**Hand-over after customer visit: gesture-controlled twisting stunt car**

The customer is a toy brand without a factory. A contract maker will build the car, about 200,000 a year. They want a floor toy for children that answers a wave of the hand, drives any way it is sent, and twists its body between a tall and a low stance as it goes.

What they need:
- Driving forwards, sideways and diagonally, and turning on the spot. At least 5 km/h on a smooth floor, and up a 15° play ramp.
- Stance change within 1 s, on the floor, without scraping it. The body must rise or sink by at least 25 mm. Low, the car must pass under furniture with an 80 mm gap.
- No larger than 330 x 170 x 110 mm in either stance, and at most 650 g.
- 0.4 hours of play per charge on a smooth floor. The battery is charged outside the car from USB.
- It must obey the brand's existing 2.4 GHz handset and wrist unit, which does the gesture sensing, at 15 m.
- Lights along both flanks and at all four wheels, and sound.

Safety and abuse:
- A child leans on it: 110 N down on the back in the tall stance, as in the EN 71-1 compression test.
- Children will twist the ends by hand, either way. Nothing may break, and the car must find its alignment again by itself.
- If wheels are held, it must switch off before anything gets hot.
- The battery is reached only with a tool, and no small piece may come loose then.
- Indoor floors and short carpet, with hair and grit.

Returns come back to the brand, so it wants the driven units tried before the car is closed.

Price aim: 12 euros ex works, without handset and wrist unit.

The designer's answer:

## What the brief comes down to

- **Leaning child.** The back is highest about 12 mm behind the middle. With 198 mm between axles, 110 N there puts 110 x 111.2 / 198.4 = 62 N on the rear axle, 31 N on each wheel.
- **Ramp.** At 650 g the car weighs 6.4 N. 6.4 x sin 15° = 1.65 N, or 0.015 N m at each of four 36 mm wheels.
- **Stance.** The body must move 25 mm, carry the lean in the tall stance, and survive a child's hands.

## Changing stance and driving sideways

| Question | Option | Outcome |
|---|---|---|
| Stance | Swing arms that lift the body | The lean puts 62 N x 34 mm = 2.1 N m on an arm's drive. Lost |
| | Cranked necks, turned half a turn about sloping axes | The lean passes through the twist axis' own plane and puts no torque on the drive. Chosen |
| Twist drive | A motor at each neck | A second motor and worm, and two ends to keep in step. Lost on the 12 euros |
| | One motor and a lengthwise shaft | The gears keep both necks in step. Chosen |
| Sideways travel | Plain wheels, steered by skidding | Cannot go sideways. Lost |
| | Four driven wheels with rollers at 45° | Every direction from two parallel axles. Chosen |

Each end becomes a pod with two wheels. Its neck measures 46 mm from the centre of a dome on the body to the axle. The twist axis slopes 19.5° and the neck is cranked 22.5° from it, so the neck falls 42° in one stance and 3° in the other. The pods stay on the floor and the body rolls over between them. It moves 46 x (sin 42° - sin 3°) = 28 mm.

## Turning the necks

A brushed 130 motor lies across the body. Worm 1:24, spurs 13:29 and 10:25, and a 9:15 bevel pair at each neck make 223:1. Stall gives 0.0035 x 223 x 0.37 = 0.29 N m for both necks, greased. The lift is steepest about halfway round, where the body rises about 15 mm per radian; with half the limit mass lifted, that asks 3.2 N x 15 mm = 0.05 N m, against 0.08 rated.

A slip clutch sits between each neck gear and its spindle, at the slow end, where it guards every gear. A spring of 50 N presses a sliding dog into three ramped teeth, which should slip at about 0.3 N m. The teeth stand at 0°, 90° and 210°, so they engage in one place only and the pods should come back into step.

Each spindle runs in journals of 12 and 8 mm, 25 mm apart. The lean loads them with 61.7 x 38.7 / 24.8 = 96 N at the inner one and 154 N at the outer. Screws stand on both sides of the outer journal and one over the inner. A lug on each spindle meets a moulded stop in either stance. Two micro switches on a cam tell the controller when to slow down.

## Driving the wheels

Each wheel has its own 130 motor, 13,000 rpm unloaded. Stages of 10:29 set the ratio:

- Two stages (8.4:1) would stall at about 0.024 N m, so the ramp would take over 60% of stall.
- Four (71:1) would give 184 rpm, or 2.5 km/h.
- Three (24.4:1) give 0.0035 x 24.4 x 0.75 = 0.064 N m at stall and 0.02 rated.

All three centre distances are 9.7 mm. The first compound gear therefore turns in line with the output shaft, and one gear serves both middle places. Two motors fit side by side in a pod, facing opposite ways.

Ten barrel-shaped rollers stand round each wheel on 2 mm pins. The pins lie in sockets that open along the axle, and closing the two wheel frames traps them.

## Materials and processes at 200,000 a year

Moulds pay at this volume, so nearly every made piece is moulded and drafted for it.

| Pieces | Material | Process and what it asks |
|---|---|---|
| Body shells, panel, door, twist case, pod shells, collars | ABS | Moulded; walls mostly 1.4 to 1.5 mm; most shafts lie in the joint planes, so their seats are open half-rounds |
| Light strips, wheel frames, hub rings | PC, smoked or translucent | Moulded; lets the lamps through |
| Pinions, compound gears, output shafts, worm wheel, shaft gear, cam, dogs | Acetal | Moulded; bores cored |
| Lay gear, neck gears | PA6 | Moulded |
| Neck spindles | PA6-GF30 | Moulded with two slides, which form the lead passage |
| Roller cores and sleeves | PP, TPE | Core moulded, sleeve moulded over it |
| Twist shaft | 11SMnPb30 steel | Drawn bar, turned, flats milled |
| Neck brackets | 17-4PH stainless steel | Moulded from metal powder and sintered; drafted like the plastics |
| Clutch springs | Spring steel | Coiled |
| Board | FR4 | Etched and populated |

## Bought parts and current

The price also decides for five equal brushed motors, plain steel pins as gear axles, and one tapping screw, 2.3 x 8 mm, in 62 places: everywhere but at the battery door.

A 14500 lithium pack of 0.5 Ah supplies 3.7 V. Five stalled motors at 1.1 A, with lamps and speaker, take 5.9 A; the slide switch bears 6 A and the pack's protection 7 A. Freshly charged, the cell gives 4.2 V and up to 5.5 x 4.2 / 3.7 + 0.4 = 6.6 A, too much for the switch. It must be a stronger one, or the motors' shunts go from 0.15 to 0.2 ohm, which caps each motor at 1 A. A shunt for each motor lets the controller shut off one that has stalled for 0.5 s.

The door's waisted M2.5 screw is held by the door's own thread and leaves its brass insert while the door is still shut.

## Leads through a turning neck

Six leads of 1.1 mm pass through each hollow spindle in a ring 3.5 mm across; the passage is about 4.2 mm. They twist by half a turn, never more, because of the stops. In the pod, the lamps' leads run behind the screw bosses, away from the gears.

## Assembly and service

1. Build each pod in its upper shell, thread its leads through the neck, latch them in their plug, close the pod and try it.
2. Lay twist shaft, gears and both necks in the left case half; screw on the right half.
3. Screw this chassis into the belly and run the twist drive from stop to stop, then add strips, board and back.
4. Stick ten rollers into each inner frame, close the wheels and screw them on.

The battery comes out by one screw. A pod unplugs from the board, but freeing its neck means opening the body and the twist case.

## Check against the brief

- **Directions:** met, by four separately driven roller wheels.
- **5 km/h:** met by calculation; 2,900°/s on 36 mm is 6.6 km/h.
- **15° ramp:** met by calculation; 0.015 N m for the slope and 0.064 x (1 - 2,900 / 3,200) = 0.006 for rolling make 0.021, just over the 0.02 rated but a third of stall. Grip is to be tested. Low, the back clears the floor by only 8 mm, so a sharp crest has to be crossed in the tall stance; whether that will do is to be asked of the customer.
- **Stance in 1 s:** 180° at 240°/s takes 0.75 s; the slowing at the stop is to be tested.
- **25 mm of movement:** met, 28 mm.
- **No scraping:** to be tested. The fins should pass the floor by 2.5 mm, of which play takes about 1.
- **80 mm gap:** met, 72 mm.
- **Size:** met, 270 x 148 x 97 mm tall and 294 x 148 x 72 mm low.
- **650 g:** met by estimate. The design figure is 500 g; adding body 155, pods 2 x 92 and wheels 4 x 59 gives 575 g.
- **0.4 h:** met by calculation; 3.7 V x 0.5 Ah / 4 W = 0.46 h.
- **USB charging outside the car:** open. The pack unplugs, but the USB lead for the box, with the same socket as the car's, isn't in the model yet. It must charge one lithium cell to 4.2 V at 0.25 A, in a little over two hours.
- **Brand's remotes at 15 m:** to be tested, with a 31 mm quarter-wave antenna.
- **Lights and sound:** met; four lamps face the strips, four shine through the wheels, and a speaker sits in the belly.
- **110 N:** to be tested. The case's seam may open by about 0.16 mm, and the edge of a mounting ear is the most stressed place.
- **Twisting by hand:** to be tested both ways. The clutch guards a pod forced away from its stop; that the pod falls back into step by itself, once the drive has run to a stop, is to be tested too. Forced toward it, the neck bracket takes the twist. In acetal it would give at an estimated 1.4 N m; in steel, which yields at 650 MPa against 65, it bears 1.4 x 650 / 65 = 14 N m, for 2.4 g more each and a higher price. The spindle, whose stem is open where the bracket grips it, is now the likeliest to give. The twist that a child's two hands can give has still to be measured, and pod screws, spindle, lug, stop, case screws and mounting ears tested at it.
- **Held wheels:** to be tested; the cut-off acts after 0.5 s, and the slide switch's overload has to be mended first.
- **Battery access:** met; the door's screw needs a screwdriver and stays in the door.
- **Hair and grit:** to be tested; the pods are closed but have no seals.
- **Short carpet:** not shown. If the wheels sink in by more than the 1.5 mm left under the fins, these scrape. Sinking and drag have to be measured, and the fins made shorter if they touch.
- **Units tried before closing:** met. Each pod is tried by its plug. The twist drive runs only once the chassis is together, and only a rib in the belly keeps the worm's thrust from pushing the motor out of the case. It is therefore run from stop to stop once the chassis is screwed into the belly, before board and back go on.
- **12 euros:** not costed; the parts list has to be priced before release. One twist motor, equal brushed motors, plain pins and one screw size serve it.

No moulds may be ordered from the model that follows until the necks withstand a child's twist both ways.

design.py (build123d, millimetres) builds the pieces and their assembly, and ends with product, the parts list, where each made piece names the folder of its shop programs. Its other words: bodies: what moves as one, the first standing still; joins: how the copies of a body hold; joints: a tree, each at 0 in the pose drawn; stops: copies that meet at the end of a range; couples: gears, screws, belts and cables; followers: pushed along until they touch; rolls: how it runs on the floor; cables: drawn only; order: each copy with the way it comes from, and how far; show: about six seconds of the product at work; along: threaded on before the wire is fixed; yearly: how many are made in a year; spec: the ratings, loads, sizes and flows of such a product; drives: what moves each axis. Part 1 of 3:

FILE: design.py
"""Gesture-controlled twisting stunt car on four mecanum wheels, in its raised stance. The car's front is -y, its left +x."""
import functools
import math
from bisect import bisect
from itertools import accumulate

from build123d import *


# ---------------------------------------------------------------- skeleton
WHEEL_R = 36
WHEEL_X = 58.8                      # middle of a wheel
DOME_Y = 65                         # the twist axis and the neck cross at the dome's centre
SLOPE = 42                          # of each neck, in the raised stance
TILT = 19.5                         # slope of the twist axis
CRANK = SLOPE - TILT                # of the neck; it is more than the tilt, which keeps the fins 2.5 off the floor as the body rolls over
NECK_LENGTH = 46                    # dome centre to axle
TWIST = 180                         # raised stance to flat stance
AXLE_Y = DOME_Y + NECK_LENGTH * math.cos(math.radians(SLOPE))
SEAM_Z = WHEEL_R + NECK_LENGTH * math.sin(math.radians(SLOPE))

# ---------------------------------------------------------------- mouldings and screws
WALL, RIB, DRAFT, LEAST_DRAFT = 1.5, 1.3, 0.7, 0.6
SCREW_D, SCREW_L, SCREW_HEAD_D, SCREW_HEAD_H = 2.3, 8, 4.4, 1.9     # tapping screw 2.3 x 8, for all but the battery door
PILOT_D, CLEAR_D, BOSS_D, WELL_D, WELL_BOSS_D = 1.84, 2.6, 4.6, 4.9, 7.4
PIN_D, PIN_BORE, PIN_SADDLE = 2, 2.15, 1.96                         # ISO 2338 pins, 2 mm
PLAY, FIT = 0.2, 0.15               # running clearance; the closer one for what carries a gear
MESH_IN = 0.05                      # spur gears stand this much closer than their pitch circles, as their bearings' play parts them under load
GATE_SUNK = 0.5                     # a gate on a gear's thrust face lies this deep, so that its mark stays out of the end play

# ---------------------------------------------------------------- body; its origin is the middle of the seam
# y, half width, height of the back and its fullness, depth of the belly and its fullness
BODY_ROWS = [(-64, 13.3, 14.6, 2, 13.5, 2), (-58, 19.8, 17.6, 2, 16.8, 2), (-50, 28.2, 20.8, 2, 19.2, 2.1), (-42, 34.7, 23.2, 2, 21, 2.2),
             (-31, 40.8, 25.3, 2, 22.8, 2.4), (-20, 44, 27, 2, 24.3, 2.7), (-10, 44.8, 28.3, 2.05, 25.5, 3.1), (2, 43.4, 29.6, 2.15, 26.2, 3.4),
             (13, 40.8, 30, 2.25, 26.2, 3.4), (24, 37.3, 29.3, 2.25, 25, 3.1), (34, 33, 27.3, 2.25, 23.3, 2.8), (45, 27.2, 23.6, 2.3, 20.6, 2.5),
             (55, 21.1, 18.8, 2.4, 17, 2.2), (64, 14.2, 13.4, 2.3, 13, 2)]
DOME_R, MOUTH = 16.5, 7.7           # the mouth is cut square to the twist axis, this far from the centre
BELLY_END = 72.2                    # the corners of the belly's mouths are squared off, to pass between the pods
FACET = {1: ((0.71, -0.24, 0.66), 38.1), -1: ((0.66, -0.3, -0.69), 40.2)}       # flat cheeks of back and belly: normal, distance
DENT, DENT_TIP, DENT_DEPTH = [(25, -44, 13), (40.5, -19, 7.5), (34, -15.5, 16.5)], (33.5, -27, 12), 1.6
SCOOP_AT, SCOOP_WAY, SCOOP_R = (22.2, 45, 11), (0.77, 0.45, 0.45), 250
RIDGE = [(0, -49.5, 1.1), (6.5, -47.8, 1.1), (11.5, -43, 1.1), (15.5, -36.5, 1.3), (19.7, -27.5, 1.6), (24.3, -16, 2.5), (28.6, -5, 3.6), (32.5, 3.5, 3.4), (36.5, 10.5, -0.8)]     # x, y, height
BEAD = [(0, -46.2, 0.6), (5.8, -44.5, 0.6), (9.8, -40, 0.6), (13.4, -34.2, 0.7), (17.2, -26.4, 0.8), (21.8, -15.2, 0.8), (26.1, -4.2, 0.8), (29.4, 4.5, 0.6), (32.4, 12.5, -0.8)]      # inside the ridge
RIDGE_SECTION, BEAD_SECTION = (1.4, 4.8, 7), (0.9, 2, 2.6)          # width of top and foot, and the depth between them
TAIL, TAIL_SUNK = [(11.5, 54), (10.2, 63)], 0.4                     # the flute from the panel's end to the rear dome
PANEL = [(0, -43), (5.5, -40.8), (11.4, -32.4), (18.4, -17.6), (24.3, -2.8), (27, 11), (25, 21.8), (18.1, 36.6), (13.9, 46.4), (11.7, 55)]
PANEL_SUNK, PANEL_PROUD, CROWN = 1, 0.5, (0, 12)
PANEL_PEGS, PEG_D, PEG_L = [(x, y) for x in (-12, 12) for y in (-4, 26)], 2.5, 3
STAKE_D, STAKE_H = 4.6, 1.1                                         # the pegs' heads, staked hot
STRIP_Y, STRIP_HALF, STRIP_PEG_Y, STRIP_PEG_IN, STRIP_PEG_D = (-52, 48), 3, (-30, 22), 5.2, 1.8
STRIP_NOTCH = STRIP_HALF + PLAY / 2
STRIP_LAMPS, LAMP_FORK = [(24, -25, -14), (20, 17, 17)], (5.6, 1)   # two lamps face each strip: x, y, heading; width and top of their forks
LUGS, LUG_UP, LUG_DOWN = [(x, y) for x in (-18.3, 18.3) for y in (-61.6, 61.6)], 7.8, 7
BODY_SCREWS = [(x, y) for x in (-14.6, 14.6) for y in (-41, 41)]
CHIN, CHIN_PROUD = [(0, -44.5), (7, -41.5), (14, -30), (21, -13)], 0.5
KEEL_Y, KEEL_W, KEEL_Z = (53, 64), 3.4, -18.4
MARK_AT, MARK_D = (0, 34), 9
DOOR_X, DOOR_Y, DOOR_R, DOOR_GAP = 32, (-10.5, 21), 2.5, 0.35
DOOR_SCREW, DOOR_SEAT_Z, DOOR_CUP_D = (-20.4, 25.4), -18.2, 7
CAPTIVE_D, CAPTIVE_L, CAPTIVE_THREAD, CAPTIVE_WAIST, CAPTIVE_HEAD = 2.5, 8, 3.5, 1.8, (4.5, 1.8)      # waisted screw DIN 7964 M2.5 x 8
INSERT_D, INSERT_L, INSERT_BOSS_D = 3.5, 4, 6.6                     # brass insert M2.5
INSERT_Z = DOOR_SEAT_Z + CAPTIVE_THREAD                             # so deep that the screw comes free of it while the door is shut
TONGUE_X, TONGUE_W, TONGUE_L, TONGUE_Z = 17, 6, 2, -22.4
BAY_X, BAY_Y, BAY_Z, BAY_WALL = 28, (-2, 20.2), -7.8, 1.4
CELL_D, CELL_L, CELL_AT = 14.5, 52.5, (0, 12.7, -15.2)              # 14500 cell with its protection board
PLUG_SIZE, PLUG_AT, LEAD_HOLE, LEAD_HOLE_D = (11, 5.6, 8), (0, 1, -11.9), (-23.5, 1.2), 4.8
POWER_AT, POWER_RECESS, POWER_Z = (14.7, 27), 9, -19.2           # the knob stands just proud of the skin, for a fingertip
POWER_SIZE, KNOB, KNOB_TRAVEL = (12.7, 6.7, 6.4), (3.6, 3.6, 5), 2.2                # slide switch SS-12D06
POWER_PITCH, POWER_PIN = 4.7, 3.5
SPEAKER_AT, SPEAKER_D, SPEAKER_H, SPEAKER_TAG = (0, -35, -17.7), 23, 4.2, (8, 2, 2.6)
SOUND_SLIT = (13, 1)                                                # it hides in the edge of the chin
BOARD_Z, BOARD_T, BOARD_SCREWS, BOARD_RESTS = 7.2, 1.6, [(-26, 9.5), (26, 9.5)], [(-26, 31), (26, 31)]
BOARD = [(33.5, 5), (33.5, 17), (27.6, 33.7), (-27.6, 33.7), (-33.5, 17), (-33.5, -18), (-14.5, -18), (-14.5, 5)]
# the board's sockets, and the holes that the supply leads are soldered in: first pin, pitch and number of pins
SOCKETS = {"supply": ((-16.2, 9), -4.6, 2), "front pod": ((-11.5, 9), 2, 6), "rear pod": ((3.5, 9), 2, 6), "twist motor": ((18.5, 9), 2, 2),
           "speaker": ((27, 16.2), 2, 2), "strip lamps": ((-2, 20.8), 2, 2), "stance switches": ((-22.5, 30.9), 2, 4)}
ANTENNA_AT, ANTENNA_L = (-19.5, -15.5), 31                             # a quarter wave at 2.4 GHz
LEAD_D, SUPPLY_LEAD_D, BEND, BUNDLE_R, LOOP_Z = 1.1, 1.5, 3.1, 1.2, 20.5      # 26 and 22 AWG, bend radius in diameters, height of the loops over the sockets

# ---------------------------------------------------------------- 130 motor, and the micro switch
MOTOR_D, MOTOR_FLAT, MOTOR_L = 20.1, 15.1, 25                       # FA-130
MOTOR_NOSE, MOTOR_TAIL, MOTOR_SHAFT = (6.15, 1.7), (10, 2.3), (2, 9.4)      # diameter, length
MOTOR_SHAFT_L = 38                                                  # it stands out of the tail too
TAG_AT, TAG_H = (11.5, 3.5, -23), 3                                 # tip of a solder tag
MICRO_SIZE, PLUNGER, MICRO_PITCH, MICRO_PIN = (12.8, 5.8, 6.5), (1.4, 2.9, 1.2), 5.08, 4.5      # D2F size
PLUNGER_OFF = 1.9                                                   # from the switch's middle, toward its common pin

# ---------------------------------------------------------------- twist drive
# Gears, worm, clutches and journals of the twist drive, and the gears and journals in the pods, run in silicone grease (friction 0.08).
SHAFT_Z, SHAFT_D, SHAFT_FLAT, SHAFT_HALF, SHAFT_CHAMFER = -2.7, 3, 0.7, 42, 0.3     # the flat lies 0.7 from the axis
FLAT_Y = (-17.2, 23.9)                                              # shoulders where the two flats begin
WORM_Y, WORM_PITCH_D, WORM_X = -7.5, 5, (-4.9, 7.1)
WORM_TEETH, FIRST_PAIR, LAST_PAIR, BEVEL_PAIR = 24, (13, 29), (10, 25), (9, 15)
MODULE, LAST_MODULE, BEVEL_MODULE, SHIFT = 0.5, 0.6, 1, 0.3
STUB, BEVEL_SHIFT = (25, 0.9, 1.1), 0.1                             # the bevels' stub teeth: pressure angle, addendum and dedendum in modules
WORM_Z = SHAFT_Z + (WORM_TEETH * MODULE + WORM_PITCH_D) / 2
LAY_Z = SHAFT_Z + sum(FIRST_PAIR) * MODULE / 2 - MESH_IN
WORM_WHEEL_Y, WORM_WHEEL_W, WORM_WHEEL_L = -6, 3, 10.8              # gears are given by their rear face, and reach forward
LAY_Y, LAY_W, LAY_L, GEAR_PIN_L, LAY_PIN_Y = -13.7, 3, 11.4, 16, -12.1
SHAFT_GEAR_AT, SHAFT_GEAR_W, SHAFT_GEAR_L, HUB_ON_SHAFT = 1.4, 6, 14, 6     # where its teeth begin, their width, its length, and the diameter of hubs
BEVEL_W, BEVEL_HUB_L, HEEL_CHAMFER = 5.6, 3.3, 1
CONE = math.atan2(math.sin(math.radians(TILT)), BEVEL_PAIR[1] / BEVEL_PAIR[0] + math.cos(math.radians(TILT)))
CONE_LENGTH = BEVEL_PAIR[0] * BEVEL_MODULE / 2 / math.sin(CONE)
APEX = -SHAFT_Z / math.sin(math.radians(TILT))                      # from the dome's centre outward to where shaft and twist axis cross
PINION_APEX, GEAR_APEX = CONE_LENGTH * math.cos(CONE), CONE_LENGTH * math.cos(math.radians(TILT) - CONE)
PINION_Y, GEAR_Q = DOME_Y + APEX * math.cos(math.radians(TILT)) - PINION_APEX, GEAR_APEX - APEX      # heels; q runs inward along the twist axis
CAM_R, CAM_LIFT, CAM_TRACKS, CAM_L = 3.3, 0.85, (26.3, 32.1), 10      # the lift lies midway between a switch's trip, 0.5 at most, and its end
MICRO_X, MICRO_Z = CAM_R + PLUNGER[2], SHAFT_Z - PLUNGER_OFF        # each plunger points at the cam's axis
CASE_WALL, CASE_X, GEAR_ROOM, CLUTCH_ROOM = 1.4, 9.1, 8.7, 7.6
NECK_SCREWS = [(4.4, -10), (4.4, 10), (32.2, 7.2)]                  # q, and height over the twist axis: on both sides of the outer journal, and over the inner one
MIDDLE_SCREWS = [(-30.5, 4.8), (13.5, 3.3)]                         # y, z
EARS, EAR_Z, EAR_T = [(12.6, -50.5), (7, 6.8), (12.6, 50.5)], 0, 2.8   # the middle pair lets the belly carry the bending between the necks
CASE_EARS = [(hand * x, y) for hand in (-1, 1) for x, y in EARS]
SOCKET_L, PAD_D, PAD_T, CASE_BOSS_L, SPIGOT, EAR_W = 12, 5.6, 2.4, 6, 0.8, 6.6

# ---------------------------------------------------------------- neck; s runs from the dome's centre toward the axle
SPINDLE_D, SPLINE_D, GEAR_SEAT_D, SPINDLE_BORE = 12, 10.8, 8, 4.2
STEM_ROOF, STEM_CLOSED = -1.2, 14.8                                 # height of the passage's roof over the twist axis; s to which the stem is a closed tube
KNEE_HALF, THRUST_Q, THRUST_D, RING_W, STOP_R, STOP_W = 1.2, 8.4, 14.2, 1.3, 10.5, 3      # the outer journal lies between two thrust rings
STOP_BACK, BUTTRESS_FOOT = 6, 5                                     # a stop's back, from the case's joint; its buttress's foot, over the twist axis
STEM_L, FORK_S, FORK_W, FORK_GAP = 25, 21, 3.2, 9
COLLAR = [(14.2, 2.4), (12.9, 6), (7.7, 13.4)]                      # radius, s
COLLAR_FLUTES, FLUTE_D, FLUTE_DEPTH, COLLAR_WALL = 14, 3.2, 0.8, 1.9
COLLAR_Q, COLLAR_SEAT = -1.8, 0.7                                   # inside the dome it is cut off square to the twist axis; height of its ring and key

# ---------------------------------------------------------------- a slip clutch on each neck, between its gear and its spindle
# It yields from 0.26 N m and slips at 0.3, whether one pod is forced against the body or against the other pod; the bevel teeth then bear 31 MPa.
DOG_TEETH = (0, 90, 210)            # unevenly spaced, so that it engages in one place only, and the pods always come back into step
DOG_TOOTH, DOG_LAND, DOG_FLANK, DOG_TOOTH_R = 0.8, 1.6, 50, 5.25    # height, top, angle of the flanks from the axis, outer radius
DOG_D, DOG_BOSS, DOG_L, DOG_KEYS, DOG_KEY_L = 14, 0.9, 2.2, (3.4, 2.6), 4.3      # two unlike keys slide in the spindle
DOG_TRAVEL, DOG_SEAT_D = DOG_TOOTH + 0.3, 8.6                       # the dog's seat ends in the shoulder that locates the gear
SPRING_D, SPRING_WIRE, SPRING_COILS, SPRING_FREE = 14, 1.4, 2, 14.2     # 50 N fitted, 58 N as it slips
GEAR_HUB, CLIP_D, CLIP_T, GROOVE_D, GROOVE_W, INNER_JOURNAL = 0.5, 14, 0.9, 7, 0.95, 3.2     # E-clip DIN 6799 7 and its groove
DOG_Q, CLIP_Q = GEAR_Q - BEVEL_W, GEAR_Q + GEAR_HUB + CLIP_T - GROOVE_W      # where the dog meets the gear, and where the groove begins
SPRING_L, SPINDLE_END = DOG_Q - DOG_L - THRUST_Q - RING_W, CLIP_Q + GROOVE_W + INNER_JOURNAL

# ---------------------------------------------------------------- pod; its origin is the middle of the axle, y points to the neck
# x, nose, crease (y, z), height, tail
POD_ROWS = [(0, -32.5, -27, 14.5, 21.8, 31), (6.5, -32.2, -26.5, 14.3, 21.4, 30.8), (9, -30.8, -25, 13.2, 20.4, 30.4), (12.5, -32.5, -27, 14.8, 21.4, 29.6),
            (16, -30.8, -24.3, 13.8, 19.6, 26.2), (21, -27.5, -20.5, 13, 18.6, 27.2), (27, -26.3, -19.5, 12.6, 17.8, 28.6), (38, -23, -17, 11.8, 16.4, 22),
            (39, -18, -13, 10.8, 16.2, 20.4), (41, -18, -13, 11.6, 17.2, 20.6), (43.2, -17.8, -12.8, 11.4, 17, 20.4), (43.4, -15.2, -10.8, 10.6, 15.2, 15.2),
            (45, -15, -10.6, 10.5, 15, 15)]
POD_STEP_X = (38, 39)               # here the pod steps down to its spigot
SHIELD, SHIELD_RAISED = [(0, 5), (6.4, 7.3), (11, 14), (12.2, 21), (10, 27)], 1.2
SHIELD_RIM, RIM_RAISED = [(0, 3), (7.6, 5.5), (12, 11.6), (11.6, 18)], 0.55      # the lower step round its nose
WING, POD_RAISED = [(16.6, -3), (26.4, 8), (26.4, 24), (17.4, 22.5), (16.6, 15), (15, 6)], 0.9
POD_RECESS, POD_SUNK = [(27.6, 5.3), (39.5, 3.8), (39.5, 32), (27.6, 32)], 0.5
GILLS, GILL_SIZE, GILL_ANGLE = [(11.6, 4.2), (11.2, 0)], (7, 1.3), 52
POD_NECK_D, POD_NECK_Y = 15, (27.4, NECK_LENGTH - COLLAR[-1][1] - PLAY)
FORK_SCREWS, FORK_T, FORK_EAR_D = [(x, NECK_LENGTH - FORK_S) for x in (-11.5, 11.5)], 1.6, 5.4
STEM_WALL_Y, STEM_WALL_T = NECK_LENGTH - STEM_L + 0.2, 1.8          # the second saddle of the stem, behind the fork
NOSE_SCREW, TAIL_SCREWS, POD_SPIGOTS = (0, -25), [(-28.2, 20), (28.2, 20)], [(-36.5, -10.5), (36.5, -10.5)]
POD_SCREWS = [NOSE_SCREW, *TAIL_SCREWS, *POD_SPIGOTS]
BOSS_SUNK = 4.5                     # the tail screws' bosses meet this far below the seam, where the wide lower one is clear of the second gear's teeth
LEAD_LANE = 4.4                     # the lamps' leads turn this far behind a tail screw, between its boss and the wall
PAIR = (10, 29)                     # each of the three stages
CENTRES = sum(PAIR) * MODULE / 2 - MESH_IN
PINION_W, PINION_FLOOR = 6, 1       # it is pressed on until the shaft's end meets the floor of its bore
PINION_X = MOTOR_L / 2 + MOTOR_SHAFT[1] + PINION_FLOOR - PINION_W
COMPOUND_X, COMPOUND_HUB, COMPOUND_W, COMPOUND_L = (15.5, 19), (3.8, 3.7), 3, 10.9
OUTPUT_X, OUTPUT_W, OUTPUT_D, HEX_AF, HEX_L = 26.6, 3.3, 7, 6, 8
MOTOR_WALL_X, PIN_STOP_X, GEAR_PIN_X, BEARING_WALL_X, CRADLE_X, CENTRE_PIN_L = 12.75, 16.5, 17.45, 30.15, 5, 50      # the pin's stop clears the motor's shaft
LAMP_AT = (42.3, 9.5)

# ---------------------------------------------------------------- wheel; z runs outward along the axle
ROLLERS, ROLLER_ANGLE, ROLLER_CIRCLE = 10, 45, 29.7
SLEEVE_HALF, CORE_HALF, CORE_D, ROLLER_PIN_L = 10.8, 12.3, 9.2, 30
CORE_GROOVE = (2.0, 3.8)            # radii between which a roller is cored out from each end
FACE = [(24, 15), (36, 13.7)]       # the cone of a frame's outer face: radius, z
DIMPLE, DIMPLE_RIM = (26.6, 12.5, 9.1), [(23.3, 6.2), (30.4, 10.2), (30, 14.6), (26, 18.2), (19.6, 13.6)]      # the scoop behind a roller: its tip, and its corners in the face
DISC_R, DISC_Z, DRUM_R = 29.6, (12.9, 13.6), (21.4, 22.5)
LOBE_R, LOBE_L, LOBE_LEAN, LOBE_WRAP = 4.5, 14, 0.37, (-78, 120)
SOCKET_FREE, SOCKET_GRIP = 2.1, 1.92                                # the inner frame grips each roller's pin while the outer one goes on
RING_R, RING_Z, RING_GROOVES = (9.5, 20.4), (12.7, 15), 40
RING_RIM, RING_PILOT_D, WINDOW_BAR = 1.2, 2, 7.6                    # the ring is hollow behind, and lit through windows in the outer frame
WHEEL_SCREWS, WHEEL_SCREW_R, RECESS_R, RECESS_Z = 5, 17.7, 20.8, 10
HUB_D, HUB_NOSE, HEX_END, SPOKES = 10.4, 13.5, 2, 6
WHEEL_PHASES = (-14, -15, -7, -11)  # how far each wheel is turned from standing on the middle of a roller


# ================================================================ features that many pieces share
def slope(degrees):
    return math.tan(math.radians(degrees))


def post(at, d, z0, z1, draft=DRAFT):
    """A boss or cored hole along z: d across at z0, widening toward z1."""
    plane, length = Plane((*at, z0), z_dir=(0, 0, z1 - z0)), abs(z1 - z0)
    return Solid.make_cone(d / 2, d / 2 + length * slope(draft), length, plane) if draft else Solid.make_cylinder(d / 2, length, plane)


def pilot(at, mouth, floor, d=PILOT_D):
    """The cored hole for a tapping screw, from its mouth to its floor along z."""
    return post(at, d, mouth, floor, -LEAST_DRAFT)


def block(xs, ys, z0, z1, draft=DRAFT):
    """A rib or pocket along z: xs by ys at z0, widening toward z1."""
    grow = 2 * abs(z1 - z0) * slope(draft)
    with BuildPart() as feature:
        with BuildSketch(Plane((sum(xs) / 2, sum(ys) / 2, z1))):
            Rectangle(abs(xs[1] - xs[0]) + grow, abs(ys[1] - ys[0]) + grow)
        extrude(amount=abs(z1 - z0), dir=(0, 0, math.copysign(1, z0 - z1)), taper=draft)
    return feature.part.solid()


def rod(d, start, end):
    way = Vector(end) - Vector(start)
    return Solid.make_cylinder(d / 2, way.length, Plane(start, z_dir=way))


def turned(profile, plane=Plane.XY):
    """A profile of (radius, z) revolved about the plane's normal."""
    with BuildPart() as feature:
        with BuildSketch(Plane.XZ):
            Polygon(*profile, align=None)
        revolve(axis=Axis.Z)
    return plane.location * feature.part.solid()


def prism(face, z0, z1):
    return Solid.extrude(Pos(0, 0, z0) * face, (0, 0, z1 - z0))


def polygon(points):
    return Face(Wire.make_polygon(points))


def pyramid(tip, rim):
    """A faceted dent; its sides run on past the rim."""
    base = [Vector(tip) + (Vector(p) - Vector(tip)) * 1.4 for p in rim]
    return Solid(Shell([polygon(base), *(polygon([tip, base[k - 1], base[k]]) for k in range(len(rim)))])).fix()


def shield(half):
    """A rounded outline from its tip along its left half, mirrored, and closed by a straight edge."""
    points = [(-x, y) for x, y in half[:0:-1]] + half
    return Face(Wire([Edge.make_spline([Vector(p) for p in points]), Edge.make_line(points[-1], points[0])]))


def around(middle, size):
    return middle - size / 2, middle + size / 2


def polar(r, degrees):
    return r * math.cos(math.radians(degrees)), r * math.sin(math.radians(degrees))


def teeth(count, module, shift=0.0, thin=0.06, form=None):
    """The outline of an involute gear, with a tooth on +x. thin: its share of the backlash. form: of stub teeth, whose feet keep their full thickness."""
    degrees, addendum, dedendum = form or (20, 0.85 if shift > 0 else 1, 1.3)
    pitch, pressure = count * module / 2, math.radians(degrees)
    base, root, tip = pitch * math.cos(pressure), pitch + (shift - dedendum) * module, pitch + (shift + addendum) * module
    involute = lambda angle: math.tan(angle) - angle
    half = lambda r: math.degrees((module * (math.pi / 2 + 2 * shift * math.tan(pressure)) - thin) / (2 * pitch) + involute(pressure) - involute(math.acos(min(base / r, 1))))
    foot, edges = max(base, root), []
    sole = half(foot) * (foot / root if form else 1)
    for k in range(count):
        a, flank = 360 * k / count, (foot, (foot + tip) / 2, tip)
        up, down = [polar(r, a - half(r)) for r in flank], [polar(r, a + half(r)) for r in flank[::-1]]
        gap = [down[-1], polar(root, a + sole), polar(root, a + 360 / count - sole), polar(foot, a + 360 / count - half(foot))]
        gap = gap if root < base else gap[::3]
        edges += [Edge.make_three_point_arc(*up), Edge.make_line(up[-1], down[0]), Edge.make_three_point_arc(*down), *(Edge.make_line(p, q) for p, q in zip(gap, gap[1:]))]
    return Face(Wire(edges))


def flatted(d, flat):
    """A round of diameter d with a flat on +x, that far from its centre."""
    with BuildSketch() as outline:
        Circle(d / 2)
        with Locations((flat - d, 0)):
            Rectangle(2 * d, 2 * d, mode=Mode.INTERSECT)
    return outline.sketch.face()


def lead_in(d, z, way, size=0.3):
    """The chamfer at the mouth of a bore at z; the bore runs from there toward way."""
    return Solid.make_cone(d / 2 + size, d / 2 - size, 2 * size, Plane((0, 0, z), z_dir=(0, 0, way)))


def pin_saddle(xs, y):
    """The seat that grips a pin along x in a shell's joint face, with a lead-in on both lips."""
    r = PIN_SADDLE / 2
    lips = polygon([(xs[0], y + way * across, z) for way in (1, -1) for across, z in ((r - 0.25, -0.55 * way), (r + 0.3, 0), (r - 0.25, 0.55 * way))])
    return [rod(PIN_SADDLE, (xs[0], y, 0), (xs[1], y, 0)), Solid.extrude(lips, (xs[1] - xs[0], 0, 0))]


def running_bore(d, length):
    """A gear's bore, cored from both ends: d across in its middle."""
    return [post((0, 0), d, length / 2, z, LEAST_DRAFT) for z in (0, length)]


def gate_pocket(module, z):
    """A notch in a pinion's end face at z, from the bore out across the tooth on +x."""
    return block((0, 8 * module), around(0, 2.6 * module), z - GATE_SUNK, z + 1, 5)


ALONG_Y = Plane((0, 0, 0), x_dir=(0, 0, 1), z_dir=(0, 1, 0))
FORWARD = Plane((0, 0, 0), x_dir=(0, 0, 1), z_dir=(0, -1, 0))
ENDS = (Location(), Rot(0, 0, 180))                                 # front and rear
NECK = Pos(0, -DOME_Y, 0) * Rot(TILT, 0, 0)                         # in the body: y runs inward along the front twist axis
STEM = Rot(CRANK, 0, 0) * FORWARD.location                          # in the neck: z runs along the stem, x is up


# ================================================================ the body's skin
def body_row(y):
    """The row at y, on a smooth curve through BODY_ROWS."""
    k = min(max(bisect([r[0] for r in BODY_ROWS], y) - 1, 0), len(BODY_ROWS) - 2)
    before, a, b, after = (BODY_ROWS[min(max(i, 0), len(BODY_ROWS) - 1)] for i in range(k - 1, k + 3))
    h, t = b[0] - a[0], (y - a[0]) / (b[0] - a[0])
    rate = lambda p, q, i: (q[i] - p[i]) / (q[0] - p[0])
    return [(1 + 2 * t) * (1 - t) ** 2 * a[i] + t * (1 - t) ** 2 * h * rate(before, b, i) + t * t * (3 - 2 * t) * b[i] + t * t * (t - 1) * h * rate(a, after, i) for i in range(1, 6)]


def body_size(y, side, inset=0.0):
    """Half width, height and fullness of the back (side 1) or the belly (-1), that far under the skin."""
    row, ahead, behind, k = body_row(y), body_row(y - 1), body_row(y + 1), 1 if side > 0 else 3
    return (*(row[i] - inset * math.hypot(1, (behind[i] - ahead[i]) / 2) for i in (0, k)), row[k + 1])


def skin_z(x, y, side):
    half, high, full = body_size(y, side)
    return side * ((high + 1) * (1 - (abs(x) / half) ** full) ** (1 / full) - 1)


def body_section(y, side, inset):
    """Half an oval that starts 1 past the seam and leans in from there, for draft."""
    half, high, full = body_size(y, side, inset)
    lean, turns = slope(1) * high, [k * math.pi / 200 for k in range(201)]
    rise = [math.sin(t) ** (2 / full) if 0 < k < 200 else 0 for k, t in enumerate(turns)]
    fine = [Vector((half - lean * r) * math.copysign(abs(math.cos(t)) ** (2 / full), math.cos(t)), y, side * ((high + 1) * r - 1)) for t, r in zip(turns, rise)]
    run = [0, *accumulate((b - a).length for a, b in zip(fine, fine[1:]))]
    spots = [(bisect(run, s := run[-1] * k / 10) - 1, s) for k in range(1, 10)]
    points = [fine[0], *(fine[i] + (fine[i + 1] - fine[i]) * ((s - run[i]) / (run[i + 1] - run[i])) for i, s in spots), fine[-1]]
    ways = [Vector(-lean, 0, way * side * high).normalized() * (run[-1] / 10) for way in (1, -1)]
    return Wire([Edge.make_spline(points, ways, parameters=list(range(11)), scale=False), Edge.make_line(points[-1], points[0])])


@functools.cache
def egg(side, inset=0.0):
    first, last = BODY_ROWS[0][0], BODY_ROWS[-1][0]
    return Solid.make_loft([body_section(first + (last - first) * k / 16, side, inset) for k in range(17)])


def cheek(side, inset):
    """What lies outside the flat cheek on the left, with the three-sided dent of the back."""
    way = Vector(FACET[side][0]).normalized()
    plane = Plane(way * (FACET[side][1] - inset), z_dir=way)
    with BuildPart() as cut:
        with BuildSketch(plane):
            Rectangle(120, 120)
        extrude(amount=12)
        if side > 0:
            on = lambda p: Vector(p) - way * (Vector(p) - plane.origin).dot(way)
            add(pyramid(on(DENT_TIP) - way * DENT_DEPTH, [on(p) for p in DENT]))
    return cut.part


@functools.cache
def body_form(side, inset=0.0):
    """The solid back or belly, that far under the skin: egg, domes, cheeks and the scoops behind."""
    with BuildPart() as form:
        add(egg(side, inset))
        add([cheek(side, inset), cheek(side, inset).mirror(Plane.YZ)], mode=Mode.SUBTRACT)
        if side > 0:
            for hand in (1, -1):
                at, way = Vector(hand * SCOOP_AT[0], *SCOOP_AT[1:]), Vector(hand * SCOOP_WAY[0], *SCOOP_WAY[1:]).normalized()
                add(Solid.make_sphere(SCOOP_R + inset, Plane(at + way * SCOOP_R, x_dir=way, z_dir=way.cross(Vector(0, 0, 1)))), mode=Mode.SUBTRACT)
        add([end * dome(side, inset) for end in ENDS])
    return form.part


def mouths():
    return [end * NECK * Solid.make_box(80, 30, 80, Plane((-40, -MOUTH - 30, -40))) for end in ENDS]


def strip_notch(side):
    """The gap for both light strips, and all that lies beyond the seam."""
    ys = (STRIP_Y[0] - PLAY, STRIP_Y[1] + PLAY)
    return [block((-70, 70), ys, side * STRIP_NOTCH, -side, 4), block((-70, 70), (-100, 100), 0, -side * 30, 0)]


def horseshoe(half, section):
    """A rib round the panel; the outer one rises to a fin on each side."""
    path, sections, (narrow, wide, deep) = [(-x, y, h) for x, y, h in half[:0:-1]] + half, [], section
    for k, (x, y, high) in enumerate(path):
        along = (Vector(path[min(k + 1, len(path) - 1)][:2]) - Vector(path[max(k - 1, 0)][:2])).normalized()
        across, top = Vector(along.Y, -along.X), Vector(x, y, skin_z(x, y, 1) + high)
        sections.append(Wire.make_polygon([top + across * (hand * w / 2) - Vector(0, 0, drop) for hand, w, drop in ((1, narrow, 0), (1, wide, deep), (-1, wide, deep), (-1, narrow, 0))]))
    return Solid.make_loft(sections)


def dome(side, inset=0.0):
    """The front dome; ENDS[1] turns it to the rear."""
    return NECK * Solid.make_sphere(DOME_R - inset, Plane((0, 0, 0), x_dir=(0, 0, -side), z_dir=(0, 1, 0)))


def panel_outline(grow):
    """The panel's outline, that much larger all round."""
    ring, points = [(-PANEL[1][0], PANEL[1][1]), *PANEL, PANEL[-1]], []
    for before, point, after in zip(ring, ring[1:], ring[2:]):
        along = (Vector(after) - Vector(before)).normalized()
        points.append((point[0] + grow * along.Y, point[1] - grow * along.X + grow * (point == PANEL[-1])))
    return shield(points)


def door_outline(grow):
    with BuildSketch() as outline:
        with Locations((0, sum(DOOR_Y) / 2)):
            RectangleRounded(2 * (DOOR_X + grow), DOOR_Y[1] - DOOR_Y[0] + 2 * grow, DOOR_R + grow)
    return outline.sketch.face()


def strip_pegs():
    return [(hand * (body_size(y, 1)[0] - STRIP_PEG_IN), y) for hand in (1, -1) for y in STRIP_PEG_Y]


def strip_lamps():
    """Left front, left rear, right front, right rear: x points at the strip, from the face of the lamp's flange."""
    return [Pos(hand * x, y, 0) * Rot(0, 0, 90 - hand * (90 - heading)) for hand in (1, -1) for x, y, heading in STRIP_LAMPS]


def lamp_fork():
    """A blade with a notch for a 3 mm LED, whose flange lies against it."""
    wide, top = LAMP_FORK
    return block((0.05, RIB), around(0, wide), top, -30, LEAST_DRAFT).cut(rod(3.05, (-1, 0, 0), (3, 0, 0)), block((-1, 3), around(0, 3), -0.2, top + 1, 8))


def peg_end(at):
    return skin_z(*at, 1) - PANEL_SUNK - PEG_L


# ================================================================ body pieces
@functools.cache
def make_upper_shell():
    with BuildPart() as room:
        add(body_form(1, WALL))
        add(prism(panel_outline(WALL), 8, 40).cut(Pos(0, 0, -PANEL_SUNK) * egg(1, WALL)), mode=Mode.SUBTRACT)      # the wall follows the panel's recess
    with BuildPart() as shell:
        add(body_form(1))
        add(prism(polygon([*TAIL, *((-x, y) for x, y in TAIL[::-1])]), 8, 40).cut(Pos(0, 0, -TAIL_SUNK) * egg(1)).cut(ENDS[1] * dome(1)), mode=Mode.SUBTRACT)
        add(horseshoe(BEAD, BEAD_SECTION))
        add(horseshoe(RIDGE, RIDGE_SECTION))
        add(prism(panel_outline(PLAY), 8, 40).cut(Pos(0, 0, -PANEL_SUNK) * egg(1)), mode=Mode.SUBTRACT)
        add([post(at, BOSS_D, LUG_UP, -1) for at in LUGS])
        add([block((math.copysign(13, x), x), around(y, 2.6), LUG_UP - 0.4, -1) for x, y in LUGS])
        add(room.part, mode=Mode.SUBTRACT)
        add([*mouths(), *strip_notch(1)], mode=Mode.SUBTRACT)
        # screw bosses, and sleeves for the panel's pegs
        add([post(at, BOSS_D, 0, 30).cut(pilot(at, 0, 30)) & body_form(1, WALL / 2) for at in BODY_SCREWS])
        add([post(at, 2 * PEG_D, peg_end(at), skin_z(*at, 1) - PANEL_SUNK - WALL / 2) for at in PANEL_PEGS])
        add([post(at, PEG_D + FIT, peg_end(at), 40, LEAST_DRAFT) for at in PANEL_PEGS], mode=Mode.SUBTRACT)
        add([pilot(at, 0, LUG_UP - 0.8) for at in LUGS], mode=Mode.SUBTRACT)
    return shell.part


def pegged_panel(stud):
    """The panel, with its pegs standing that far out of their sleeves."""
    with BuildPart() as panel:
        extrude(panel_outline(0), amount=40, dir=(0, 0, 1))
        add(Pos(0, 0, PANEL_PROUD) * egg(1), mode=Mode.INTERSECT)
        add(Pos(0, 0, -PANEL_SUNK) * egg(1), mode=Mode.SUBTRACT)
        add(post(CROWN, 5, skin_z(*CROWN, 1) - PANEL_SUNK + 0.5, 0, 5), mode=Mode.SUBTRACT)      # clears the gate mark of the upper shell
        add([post(at, PEG_D - 2 * stud * slope(LEAST_DRAFT), peg_end(at) - stud, skin_z(*at, 1) - 0.3, LEAST_DRAFT) for at in PANEL_PEGS])
    return panel.part


@functools.cache
def make_top_panel():
    with BuildPart() as panel:
        add(pegged_panel(0))
        add([post(at, STAKE_D, peg_end(at), peg_end(at) - STAKE_H, 0) for at in PANEL_PEGS])
    return panel.part


@functools.cache
def make_belly_shell():
    lifted = Pos(0, 0, WALL)
    bay, recess = ((-BAY_X, BAY_X), BAY_Y), [around(v, POWER_RECESS) for v in POWER_AT]
    grown = lambda spans, by: [(a - by, b + by) for a, b in spans]
    switch = [around(v, size + PLAY) for v, size in zip(POWER_AT, POWER_SIZE)]
    with BuildPart() as inside:                                     # all that stands on the floor
        add([post(at, WELL_BOSS_D, 0, -30) for at in BODY_SCREWS])
        add(block(*grown(bay, BAY_WALL), BAY_Z + BAY_WALL, -30))
        add(post(DOOR_SCREW, DOOR_CUP_D + 2 * DOOR_GAP + 2 * RIB, DOOR_SEAT_Z + WALL, -30, 3))
        add([block(*grown(recess, RIB), POWER_Z, -30), block(grown(switch, RIB)[0], (BAY_Y[1] + 1, switch[1][1] + RIB), POWER_Z + 3, -30).cut(block(*switch, POWER_Z, POWER_Z + 4))])
        add([post(at, BOSS_D, EAR_Z, -30).cut(pilot(at, EAR_Z, -30)) for at in CASE_EARS])
        add([post(at, 3.4, -WALL, -30) for at in strip_pegs()])
        add([block((x, math.copysign(50, x)), around(y, 1), -STRIP_HALF - 0.5, -30) for x, y in strip_pegs()])
        add([block(around(x, 4), around(y, 1.1), BOARD_Z, -30, LEAST_DRAFT) for x, y in BOARD_RESTS])
        add(block((CASE_X + MOTOR_L + PLAY, CASE_X + MOTOR_L + PLAY + RIB), around(WORM_Y, MOTOR_TAIL[0] + 3), WORM_Z, -30, LEAST_DRAFT))
        add(block((CASE_X + MOTOR_L + PLAY + RIB / 2, 50), around(WORM_Y, RIB), -STRIP_HALF - 0.5, -30))             # backs that rib against the worm's thrust
        add(post(SPEAKER_AT[:2], SPEAKER_D - 0.6, SPEAKER_AT[2], -30).cut(post(SPEAKER_AT[:2], SPEAKER_D - 3.4, -30, SPEAKER_AT[2])))
        add([Pos(*SPEAKER_AT) * Rot(0, 0, a) * block((SPEAKER_D / 2 - 1, SPEAKER_D / 2 + WALL), around(0, 2), 2, -12).cut(post((0, 0), SPEAKER_D + PLAY, 0, 3)) for a in (30, 150, 270)])
        add([place * lamp_fork() for place in strip_lamps()])
        add(body_form(-1, WALL / 2).fuse(block((-37.5, 37.5), (-20, 10), -2, 12, 0), block((-29, 29), (25, 35), -2, 12, 0), block((-29, 29), (-32, 24), -2, 2, 0)), mode=Mode.INTERSECT)
    with BuildPart() as room:
        add(body_form(-1, WALL))
        add(prism(door_outline(DOOR_GAP + RIB), -40, -10).cut(lifted * egg(-1, WALL)), mode=Mode.SUBTRACT)         # the ledge under the door
    with BuildPart() as shell:
        add(body_form(-1))
        add(prism(shield(CHIN), -40, -10) & Pos(0, 0, -CHIN_PROUD) * egg(-1))
        add([end * block(around(0, KEEL_W), KEEL_Y, KEEL_Z, -12, 5) for end in ENDS])
        add([post(at, WELL_BOSS_D - 0.2, -LUG_DOWN, 1) for at in LUGS])
        add(room.part, mode=Mode.SUBTRACT)
        add([*mouths(), *strip_notch(-1)], mode=Mode.SUBTRACT)
        add([end * block(around(0, 2 * DOME_R), (BELLY_END, BELLY_END + 5), 1, -5) for end in ENDS], mode=Mode.SUBTRACT)
        add(inside.part)
        # board posts, the boss of the door screw and the pegs of the light strips
        add([post(at, BOSS_D, BOARD_Z, BAY_Z + 1).cut(pilot(at, BOARD_Z, BAY_Z)) for at in BOARD_SCREWS])
        add(post(DOOR_SCREW, INSERT_BOSS_D, INSERT_Z + INSERT_L, DOOR_SEAT_Z))
        add(block(around(DOOR_SCREW[0], INSERT_BOSS_D - 2), (BAY_Y[1] + BAY_WALL / 2, DOOR_SCREW[1]), INSERT_Z + INSERT_L - 0.5, DOOR_SEAT_Z + WALL / 2))
        add([post(at, STRIP_PEG_D, 0.6, -WALL, 0) for at in strip_pegs()])
        # the door's recess, the battery bay with its divider and end ribs, and the slots for the tongues
        add(prism(door_outline(DOOR_GAP), -40, -10).cut(lifted * egg(-1)), mode=Mode.SUBTRACT)
        add(block(*bay, BAY_Z, -30), mode=Mode.SUBTRACT)
        add(block((-18, 18), around(CELL_AT[1] - CELL_D / 2 - 0.75, 1), CELL_AT[2] - 2, BAY_Z + 0.5))
        add([block((hand * (CELL_L / 2 + 0.5), hand * (BAY_X + 0.7)), around(CELL_AT[1], 1), CELL_AT[2] - 2, BAY_Z + 0.5) for hand in (1, -1)])
        add([block(around(x, TONGUE_W + 0.6), (DOOR_Y[0] - DOOR_GAP, DOOR_Y[0] + 5.2), -30, -15, 0) for x in (-TONGUE_X, TONGUE_X)], mode=Mode.SUBTRACT)
        add([block(around(x, TONGUE_W + 0.6), (DOOR_Y[0] - TONGUE_L - 1.5, DOOR_Y[0]), TONGUE_Z, -15, 0) for x in (-TONGUE_X, TONGUE_X)], mode=Mode.SUBTRACT)
        add([post(DOOR_SCREW, DOOR_CUP_D + 2 * DOOR_GAP, DOOR_SEAT_Z, -30, 3), post(DOOR_SCREW, CAPTIVE_D + 0.3, INSERT_Z, DOOR_SEAT_Z - 1, 5)], mode=Mode.SUBTRACT)
        add([post(DOOR_SCREW, INSERT_D - 0.08, INSERT_Z, INSERT_Z + INSERT_L, LEAST_DRAFT), Pos(DOOR_SCREW) * lead_in(INSERT_D, INSERT_Z + INSERT_L, -1)], mode=Mode.SUBTRACT)
        add(block(around(DOOR_SCREW[0], DOOR_CUP_D - 1 + 2 * DOOR_GAP), (DOOR_Y[1] - 1, DOOR_SCREW[1]), -30, -15, 0).cut(lifted * egg(-1)), mode=Mode.SUBTRACT)
        add(post(LEAD_HOLE, LEAD_HOLE_D, BAY_Z - 1, BAY_Z + 3, 0), mode=Mode.SUBTRACT)
        # switch recess and slot, motor saddle, screw wells and the round mark
        add([block(*recess, POWER_Z - RIB, -30), block(around(POWER_AT[0], KNOB[0] + KNOB_TRAVEL + 0.6), around(POWER_AT[1], KNOB[1] + 0.6), POWER_Z - RIB - 1, POWER_Z + 1, 0)], mode=Mode.SUBTRACT)
        add(rod(MOTOR_TAIL[0] + PLAY, (CASE_X + MOTOR_L - 1, WORM_Y, WORM_Z), (CASE_X + MOTOR_L + 3, WORM_Y, WORM_Z)), mode=Mode.SUBTRACT)
        add([hole for at in BODY_SCREWS + LUGS for hole in (post(at, WELL_D, -WALL, -30), post(at, CLEAR_D, -WALL, 1, 0))], mode=Mode.SUBTRACT)
        add(post(MARK_AT, MARK_D, -30, -15, 0).cut(Pos(0, 0, 0.4) * egg(-1)), mode=Mode.SUBTRACT)
        with BuildSketch(Plane.XY.offset(SPEAKER_AT[2])):           # the speaker's slit
            add(Pos(0, -PLAY) * shield(CHIN))
            add(Pos(0, SOUND_SLIT[1] - PLAY) * shield(CHIN), mode=Mode.SUBTRACT)
            Rectangle(SOUND_SLIT[0], 100, mode=Mode.INTERSECT)
        extrude(amount=10, dir=(0, 0, -1), mode=Mode.SUBTRACT)
    return shell.part


@functools.cache
def make_battery_door(hole=CAPTIVE_D):
    """The screw's hole is tapped: the waist runs free in it, and the thread keeps the screw in the door"""
    with BuildPart() as door:
        with BuildSketch(Plane.XY.offset(-40)):
            add(door_outline(0))
            with Locations((DOOR_SCREW[0], (DOOR_Y[1] + DOOR_SCREW[1]) / 2 - 0.5)):
                Rectangle(DOOR_CUP_D - 1, DOOR_SCREW[1] - DOOR_Y[1] + 1)
        extrude(amount=30)
        add(Pos(0, 0, WALL) * egg(-1), mode=Mode.SUBTRACT)
        add(post(DOOR_SCREW, DOOR_CUP_D, DOOR_SEAT_Z, -30, 1))
        add(egg(-1), mode=Mode.INTERSECT)
        for x in (-TONGUE_X, TONGUE_X):
            add(block(around(x, TONGUE_W), (DOOR_Y[0], DOOR_Y[0] + 2), TONGUE_Z + RIB, TONGUE_Z - 1.9, 0))
            add(block(around(x, TONGUE_W), (DOOR_Y[0] - TONGUE_L, DOOR_Y[0] + 1), TONGUE_Z + 0.1, TONGUE_Z + RIB, 0))
        add([post(DOOR_SCREW, WELL_D, DOOR_SEAT_Z - WALL, -30), post(DOOR_SCREW, hole, -30, -10, 0)], mode=Mode.SUBTRACT)
    return door.part


@functools.cache
def make_left_light_strip():
    ys = [STRIP_Y[0] + (STRIP_Y[1] - STRIP_Y[0]) * k / 12 for k in range(13)]
    outer, inner = ([(body_size(y, 1, inset)[0], y) for y in ys] for inset in (0.2, 0.2 + WALL))
    with BuildPart() as strip:
        with BuildSketch():
            with BuildLine():
                Spline(*outer)
                Spline(*inner)
                Line(outer[0], inner[0])
                Line(outer[-1], inner[-1])
            make_face()
        extrude(amount=STRIP_HALF, both=True)
        with BuildSketch(Plane.XY.offset(-WALL)):                   # ears for the belly's pegs
            for x, y in strip_pegs()[:2]:
                with Locations(Location((x, y), -math.degrees(math.atan((body_size(y + 1, 1)[0] - body_size(y - 1, 1)[0]) / 2)))):
                    Circle(2.4)
                    Rectangle(STRIP_PEG_IN - 1.4, 4.8, align=(Align.MIN, Align.CENTER))
                    Circle((STRIP_PEG_D + PLAY) / 2, mode=Mode.SUBTRACT)
        extrude(amount=WALL)
    return strip.part


@functools.cache
def make_right_light_strip():
    with BuildPart() as strip:
        add(mirror(make_left_light_strip(), Plane.YZ, mode=Mode.PRIVATE))
    return strip.part


@functools.cache
def make_main_board():
    with BuildPart() as board:
        with BuildSketch() as outline:
            Polygon(*BOARD, align=None)
            fillet([v for v in outline.vertices() if math.dist((v.X, v.Y), BOARD[-1]) < 0.1], 1)
            with Locations(*BOARD_SCREWS):
                Circle(2.7 / 2, mode=Mode.SUBTRACT)
        extrude(amount=BOARD_T)
    return board.part


# ================================================================ twist drive
IN_CASE = Plane.YZ.location                                         # a case half is drawn lying on its joint: x is the car's y, y is up, z is the car's x


def both_necks(feature):
    """A feature drawn along the twist axis (x is q), at the front and at the rear of the case."""
    front = Pos(-DOME_Y, 0, 0) * Rot(0, 0, TILT) * feature
    return [front, front.mirror(Plane.YZ)]


def neck_screws():
    """y and z of the screws at the front neck, then at the rear one."""
    return [(way * (DOME_Y - q * polar(1, TILT)[0] + high * polar(1, TILT)[1]), q * polar(1, TILT)[1] + high * polar(1, TILT)[0]) for way in (-1, 1) for q, high in NECK_SCREWS]


CASE_SCREWS, CASE_SPIGOTS = neck_screws() + MIDDLE_SCREWS, neck_screws()[::len(NECK_SCREWS)]


def neck_housing(wall):
    """The round rooms of a neck, or their outside: outer journal, clutch, gear, clip and inner journal. The steps lean, for draft."""
    radii = [(SPINDLE_D + PLAY) / 2 + 1.3 * wall, CLUTCH_ROOM + wall, GEAR_ROOM + wall, CLIP_D / 2 + 2 * PLAY + wall, (GEAR_SEAT_D + FIT) / 2 + wall]
    ends = [KNEE_HALF + PLAY if wall else 0, THRUST_Q - PLAY - wall, DOG_Q - 0.7 - wall, GEAR_Q + 0.3 + wall, CLIP_Q + GROOVE_W + 0.3 + wall, SPINDLE_END + (not wall)]
    profile = [(0, ends[0])]
    for before, r, after, start, end in zip([radii[0] - wall, *radii], radii, [*radii[1:], radii[-1] - wall], ends, ends[1:]):
        profile += [(r, start + 0.06 * (r > before)), (r, end - 0.06 * (r > after))]
    return turned([*profile, (0, ends[-1])], Plane((0, 0, 0), x_dir=(0, 1, 0), z_dir=(1, 0, 0)))

def case_half(side):
    """Rooms for every gear, walls round them, and half of each journal."""
    deep, lay_front, bearing = CASE_X - CASE_WALL, LAY_Y - LAY_L - PLAY, (PINION_Y - BEVEL_HUB_L + 0.1, PINION_Y - PLAY)
    on_shaft, gear_y = lambda r: around(SHAFT_Z, 2 * r), FLAT_Y[0] - SHAFT_GEAR_AT
    track, micro = around(CAM_TRACKS[side > 0], MICRO_SIZE[1] - 0.06), around(MICRO_Z, MICRO_SIZE[0] - 0.06)       # a switch is pressed into its pocket
    cam, pinion = (micro[0] - PLAY, SHAFT_Z + CAM_R + CAM_LIFT + 0.7), (bearing[1], PINION_Y + BEVEL_W + 0.6)
    rooms = [((lay_front + 0.1, gear_y + 0.6), on_shaft(GEAR_ROOM - PLAY), GEAR_ROOM - PLAY),
             ((gear_y, WORM_WHEEL_Y + PLAY), on_shaft(deep), deep),
             ((lay_front, LAY_Y + PLAY), around(LAY_Z, 16.4), deep + PLAY),
             ((WORM_Y - 3.5, WORM_Y + MOTOR_D / 2), around(WORM_Z, MOTOR_FLAT + PLAY), deep),
             ((-bearing[0], lay_front + 1), on_shaft(3.6), 3.6),
             ((WORM_WHEEL_Y + CASE_WALL + PLAY, FLAT_Y[1] + 1), on_shaft(2), 2),
             ((FLAT_Y[1] - 0.4, bearing[0]), cam, MICRO_X),
             (track, micro, MICRO_X + MICRO_SIZE[2]),
             (pinion, on_shaft(5.9), 5.9), ((-pinion[1], -pinion[0]), on_shaft(5.9), 5.9)]
    outside = lambda xs, ys, depth: block((xs[0] - CASE_WALL, xs[1] + CASE_WALL), (ys[0] - CASE_WALL, ys[1] + CASE_WALL), side * (depth + CASE_WALL), -side)
    hollow = lambda xs, ys, depth: block(xs, ys, side * depth, -2 * side)
    with BuildPart() as case:
        add([outside(*room) for room in rooms])
        add(both_necks(neck_housing(CASE_WALL)))
        # the walls that carry the pinions' journals and the lay gear's pin
        add([block((bearing[0] - 1, bearing[1]), (SHAFT_Z - 7, SHAFT_Z + 8.5), side * 5.6, -side), block((-bearing[1], -bearing[0]), (SHAFT_Z - 4.7, SHAFT_Z + 8.5), side * 4.7, -side)])
        add(block((-bearing[0] - 1, lay_front - 1), (SHAFT_Z + 4, LAY_Z - 0.6), side * (PAD_T - 0.2), -side))
        add(block((LAY_PIN_Y - GEAR_PIN_L - 1.2, lay_front - 1), (LAY_Z - 2, LAY_Z + 2.5), side * (PAD_T - 0.3), -side))
        # pads for the screws across, and ears for the belly's posts
        add([post(at, PAD_D, side * PAD_T, -side) for at in CASE_SCREWS])
        add([block(around(y, PAD_D - 1), (z - 4, z), side * (PAD_T - 0.4), -side) for y, z in MIDDLE_SCREWS[1:]])
        for q, high in NECK_SCREWS:
            add(both_necks(block((q - PAD_D / 2 + 0.1, q + PAD_D / 2 - 0.1) if q < THRUST_Q else (q - 3.4, q - 1.2), (high, high * 0.62), side * (PAD_T - 0.05), -side)))
        for x, y in EARS:
            add(block(around(y, EAR_W), (EAR_Z + 0.05, EAR_Z + EAR_T - 0.05), side * (x + BOSS_D / 2), 0, LEAST_DRAFT))
            add(block(around(y, CLEAR_D), (EAR_Z - 1, EAR_Z + EAR_T + 1), side * (x - CLEAR_D / 2), side * 20), mode=Mode.SUBTRACT)
        split(bisect_by=Plane.XY, keep=Keep.TOP if side > 0 else Keep.BOTTOM)
        add([hollow(*room) for room in rooms], mode=Mode.SUBTRACT)
        add(both_necks(neck_housing(0)), mode=Mode.SUBTRACT)
        # a finger backs the other half's micro switch; the pins of its own pass through a slot
        add(block(around(CAM_TRACKS[side < 0], 3), (micro[0] + 0.3, micro[0] + 1.6), -side * (MICRO_X - 0.1), side * (MICRO_X + 0.5)))
        add(block(around(CAM_TRACKS[side < 0], 2.8), (micro[0] - 0.8, micro[0] + 1), 0, side * (MICRO_X + 0.5), 0))
        add(block(around(CAM_TRACKS[side > 0], 1.4), around(MICRO_Z, 2 * MICRO_PITCH + 1.6), side * 14, side * 8), mode=Mode.SUBTRACT)
        # journals of the shaft, and the seat of the lay gear's pin
        add([rod(HUB_ON_SHAFT + FIT, (way * (bearing[0] - 1), SHAFT_Z, 0), (way * PINION_Y, SHAFT_Z, 0)) for way in (1, -1)], mode=Mode.SUBTRACT)
        add(rod(SHAFT_D + 0.6, (WORM_WHEEL_Y - 1, SHAFT_Z, 0), (0, SHAFT_Z, 0)), mode=Mode.SUBTRACT)
        add(pin_saddle((LAY_PIN_Y - GEAR_PIN_L - 0.1, LAY_PIN_Y + 0.1), LAY_Z), mode=Mode.SUBTRACT)
    return case.part


@functools.cache
def make_left_twist_case():
    motor, switch = (around(WORM_Y, MOTOR_D + FIT), around(WORM_Z, MOTOR_FLAT + FIT)), POWER_Z + POWER_SIZE[2]
    with BuildPart() as case:
        add(case_half(1))
        add(block(*[(a - 1.15, b + 1.15) for a, b in motor], CASE_X + SOCKET_L, CASE_X - 0.5))
        add(block(*motor, CASE_X, CASE_X + SOCKET_L + 1, LEAST_DRAFT), mode=Mode.SUBTRACT)
        add(post((WORM_Y, WORM_Z), MOTOR_NOSE[0] + 0.1, 5, CASE_X + 1, 0), mode=Mode.SUBTRACT)
        add(block((POWER_AT[1] + 1.3, POWER_AT[1] + 1.3 + RIB), (switch + 0.5, switch + 5.5), POWER_AT[0] + 4, MICRO_X + MICRO_SIZE[2] + 0.5))      # backs the power switch
        add([post(at, BOSS_D, CASE_BOSS_L, 1) for at in CASE_SCREWS])
        for q, high in NECK_SCREWS[:2]:                             # webs from the bosses to the outer journal
            add(both_necks(block(around(q, 2), (high, high / 2), CASE_BOSS_L - 0.4, 1)))
        add(both_necks(neck_housing(0)), mode=Mode.SUBTRACT)
        add([post(at, 3.9, -SPIGOT, 1, 0) for at in CASE_SPIGOTS])
        add([pilot(at, CASE_BOSS_L, -2) for at in CASE_SCREWS], mode=Mode.SUBTRACT)
    return case.part


@functools.cache
def make_right_twist_case():
    with BuildPart() as case:
        add(case_half(-1))
        # the stops that a spindle's lug meets in each stance; a buttress round the screw's head ties each to the journal's wall
        for q, high in NECK_SCREWS[:2]:
            way = math.copysign(1, high)
            stop = block((-KNEE_HALF, q - WELL_D / 2), (way * (THRUST_D / 2 + 0.2), way * STOP_R), -STOP_BACK, -STOP_W / 2 - 0.05)
            buttress = block((KNEE_HALF + 0.35, THRUST_Q - 1), (way * BUTTRESS_FOOT, high), -STOP_BACK, 0)
            room = [neck_housing(0), post((q, high), WELL_D, -PAD_T, -STOP_BACK - 1), block((q, q + WELL_D), around(high, WELL_D - 0.2), -PAD_T, -STOP_BACK - 1)]
            add(both_necks(stop.fuse(buttress).cut(*room)))
        add([post(at, CLEAR_D, 1, -PAD_T - 0.2, 0) for at in CASE_SCREWS], mode=Mode.SUBTRACT)
        add([post(at, 4.05, 1, -SPIGOT - 0.1, 0) for at in CASE_SPIGOTS], mode=Mode.SUBTRACT)
    return case.part


@functools.cache
def make_twist_shaft():
    """z runs to the rear, and the flats face +x."""
    with BuildPart() as shaft:
        Cylinder(SHAFT_D / 2, 2 * SHAFT_HALF)
        chamfer(shaft.edges().filter_by(GeomType.CIRCLE), SHAFT_CHAMFER)
        add([block((SHAFT_FLAT, SHAFT_D), around(0, 2 * SHAFT_D), z, math.copysign(SHAFT_HALF + 1, z), 0) for z in FLAT_Y], mode=Mode.SUBTRACT)
    return shaft.part


def shaft_bore(z0, z1):
    """A press fit on the twist shaft, whose flat carries the torque."""
    return prism(flatted(SHAFT_D - 0.06, SHAFT_FLAT - 0.03), z0, z1)


@functools.cache
def make_worm_wheel():
    with BuildPart() as gear:
        extrude(teeth(WORM_TEETH, MODULE), amount=WORM_WHEEL_W, dir=(0, 0, 1))
        extrude(teeth(FIRST_PAIR[0], MODULE, SHIFT), amount=WORM_WHEEL_L, dir=(0, 0, 1))
        add(post((0, 0), 2 * (FIRST_PAIR[0] / 2 + 1.3) * MODULE, WORM_WHEEL_L - 4.2, WORM_WHEEL_W, 3))
        add([*running_bore(SHAFT_D + FIT, WORM_WHEEL_L), lead_in(SHAFT_D + PLAY, 0, 1)], mode=Mode.SUBTRACT)
    return gear.part


@functools.cache
def make_lay_gear():
    with BuildPart() as gear:
        extrude(teeth(FIRST_PAIR[1], MODULE, -SHIFT), amount=LAY_W, dir=(0, 0, 1))
        add(post((0, 0), 2 * (LAST_PAIR[0] / 2 + 1.3) * LAST_MODULE, LAY_W + 1.5, LAY_W, 3))
        extrude(teeth(LAST_PAIR[0], LAST_MODULE, SHIFT), amount=LAY_L, dir=(0, 0, 1))
        add([*running_bore(PIN_BORE, LAY_L), lead_in(PIN_BORE, 0, 1), gate_pocket(LAST_MODULE, LAY_L)], mode=Mode.SUBTRACT)
    return gear.part


@functools.cache
def make_shaft_gear():
    """It is pressed up to the shaft's front shoulder; the long hub spreads its torque along the flat."""
    face = SHAFT_GEAR_AT + SHAFT_GEAR_W
    with BuildPart() as gear:
        extrude(Pos(0, 0, SHAFT_GEAR_AT) * teeth(LAST_PAIR[1], LAST_MODULE, -SHIFT), amount=SHAFT_GEAR_W, dir=(0, 0, 1))
        add(turned([(3.3, face), (3.45, SHAFT_GEAR_AT + 2), (4.85, SHAFT_GEAR_AT + 2), (5, face)]), mode=Mode.SUBTRACT)
        add([post((0, 0), HUB_ON_SHAFT, 0, SHAFT_GEAR_AT), post((0, 0), HUB_ON_SHAFT, SHAFT_GEAR_L, face)])
        add([shaft_bore(0, SHAFT_GEAR_L), lead_in(SHAFT_D, 0, 1)], mode=Mode.SUBTRACT)
    return gear.part
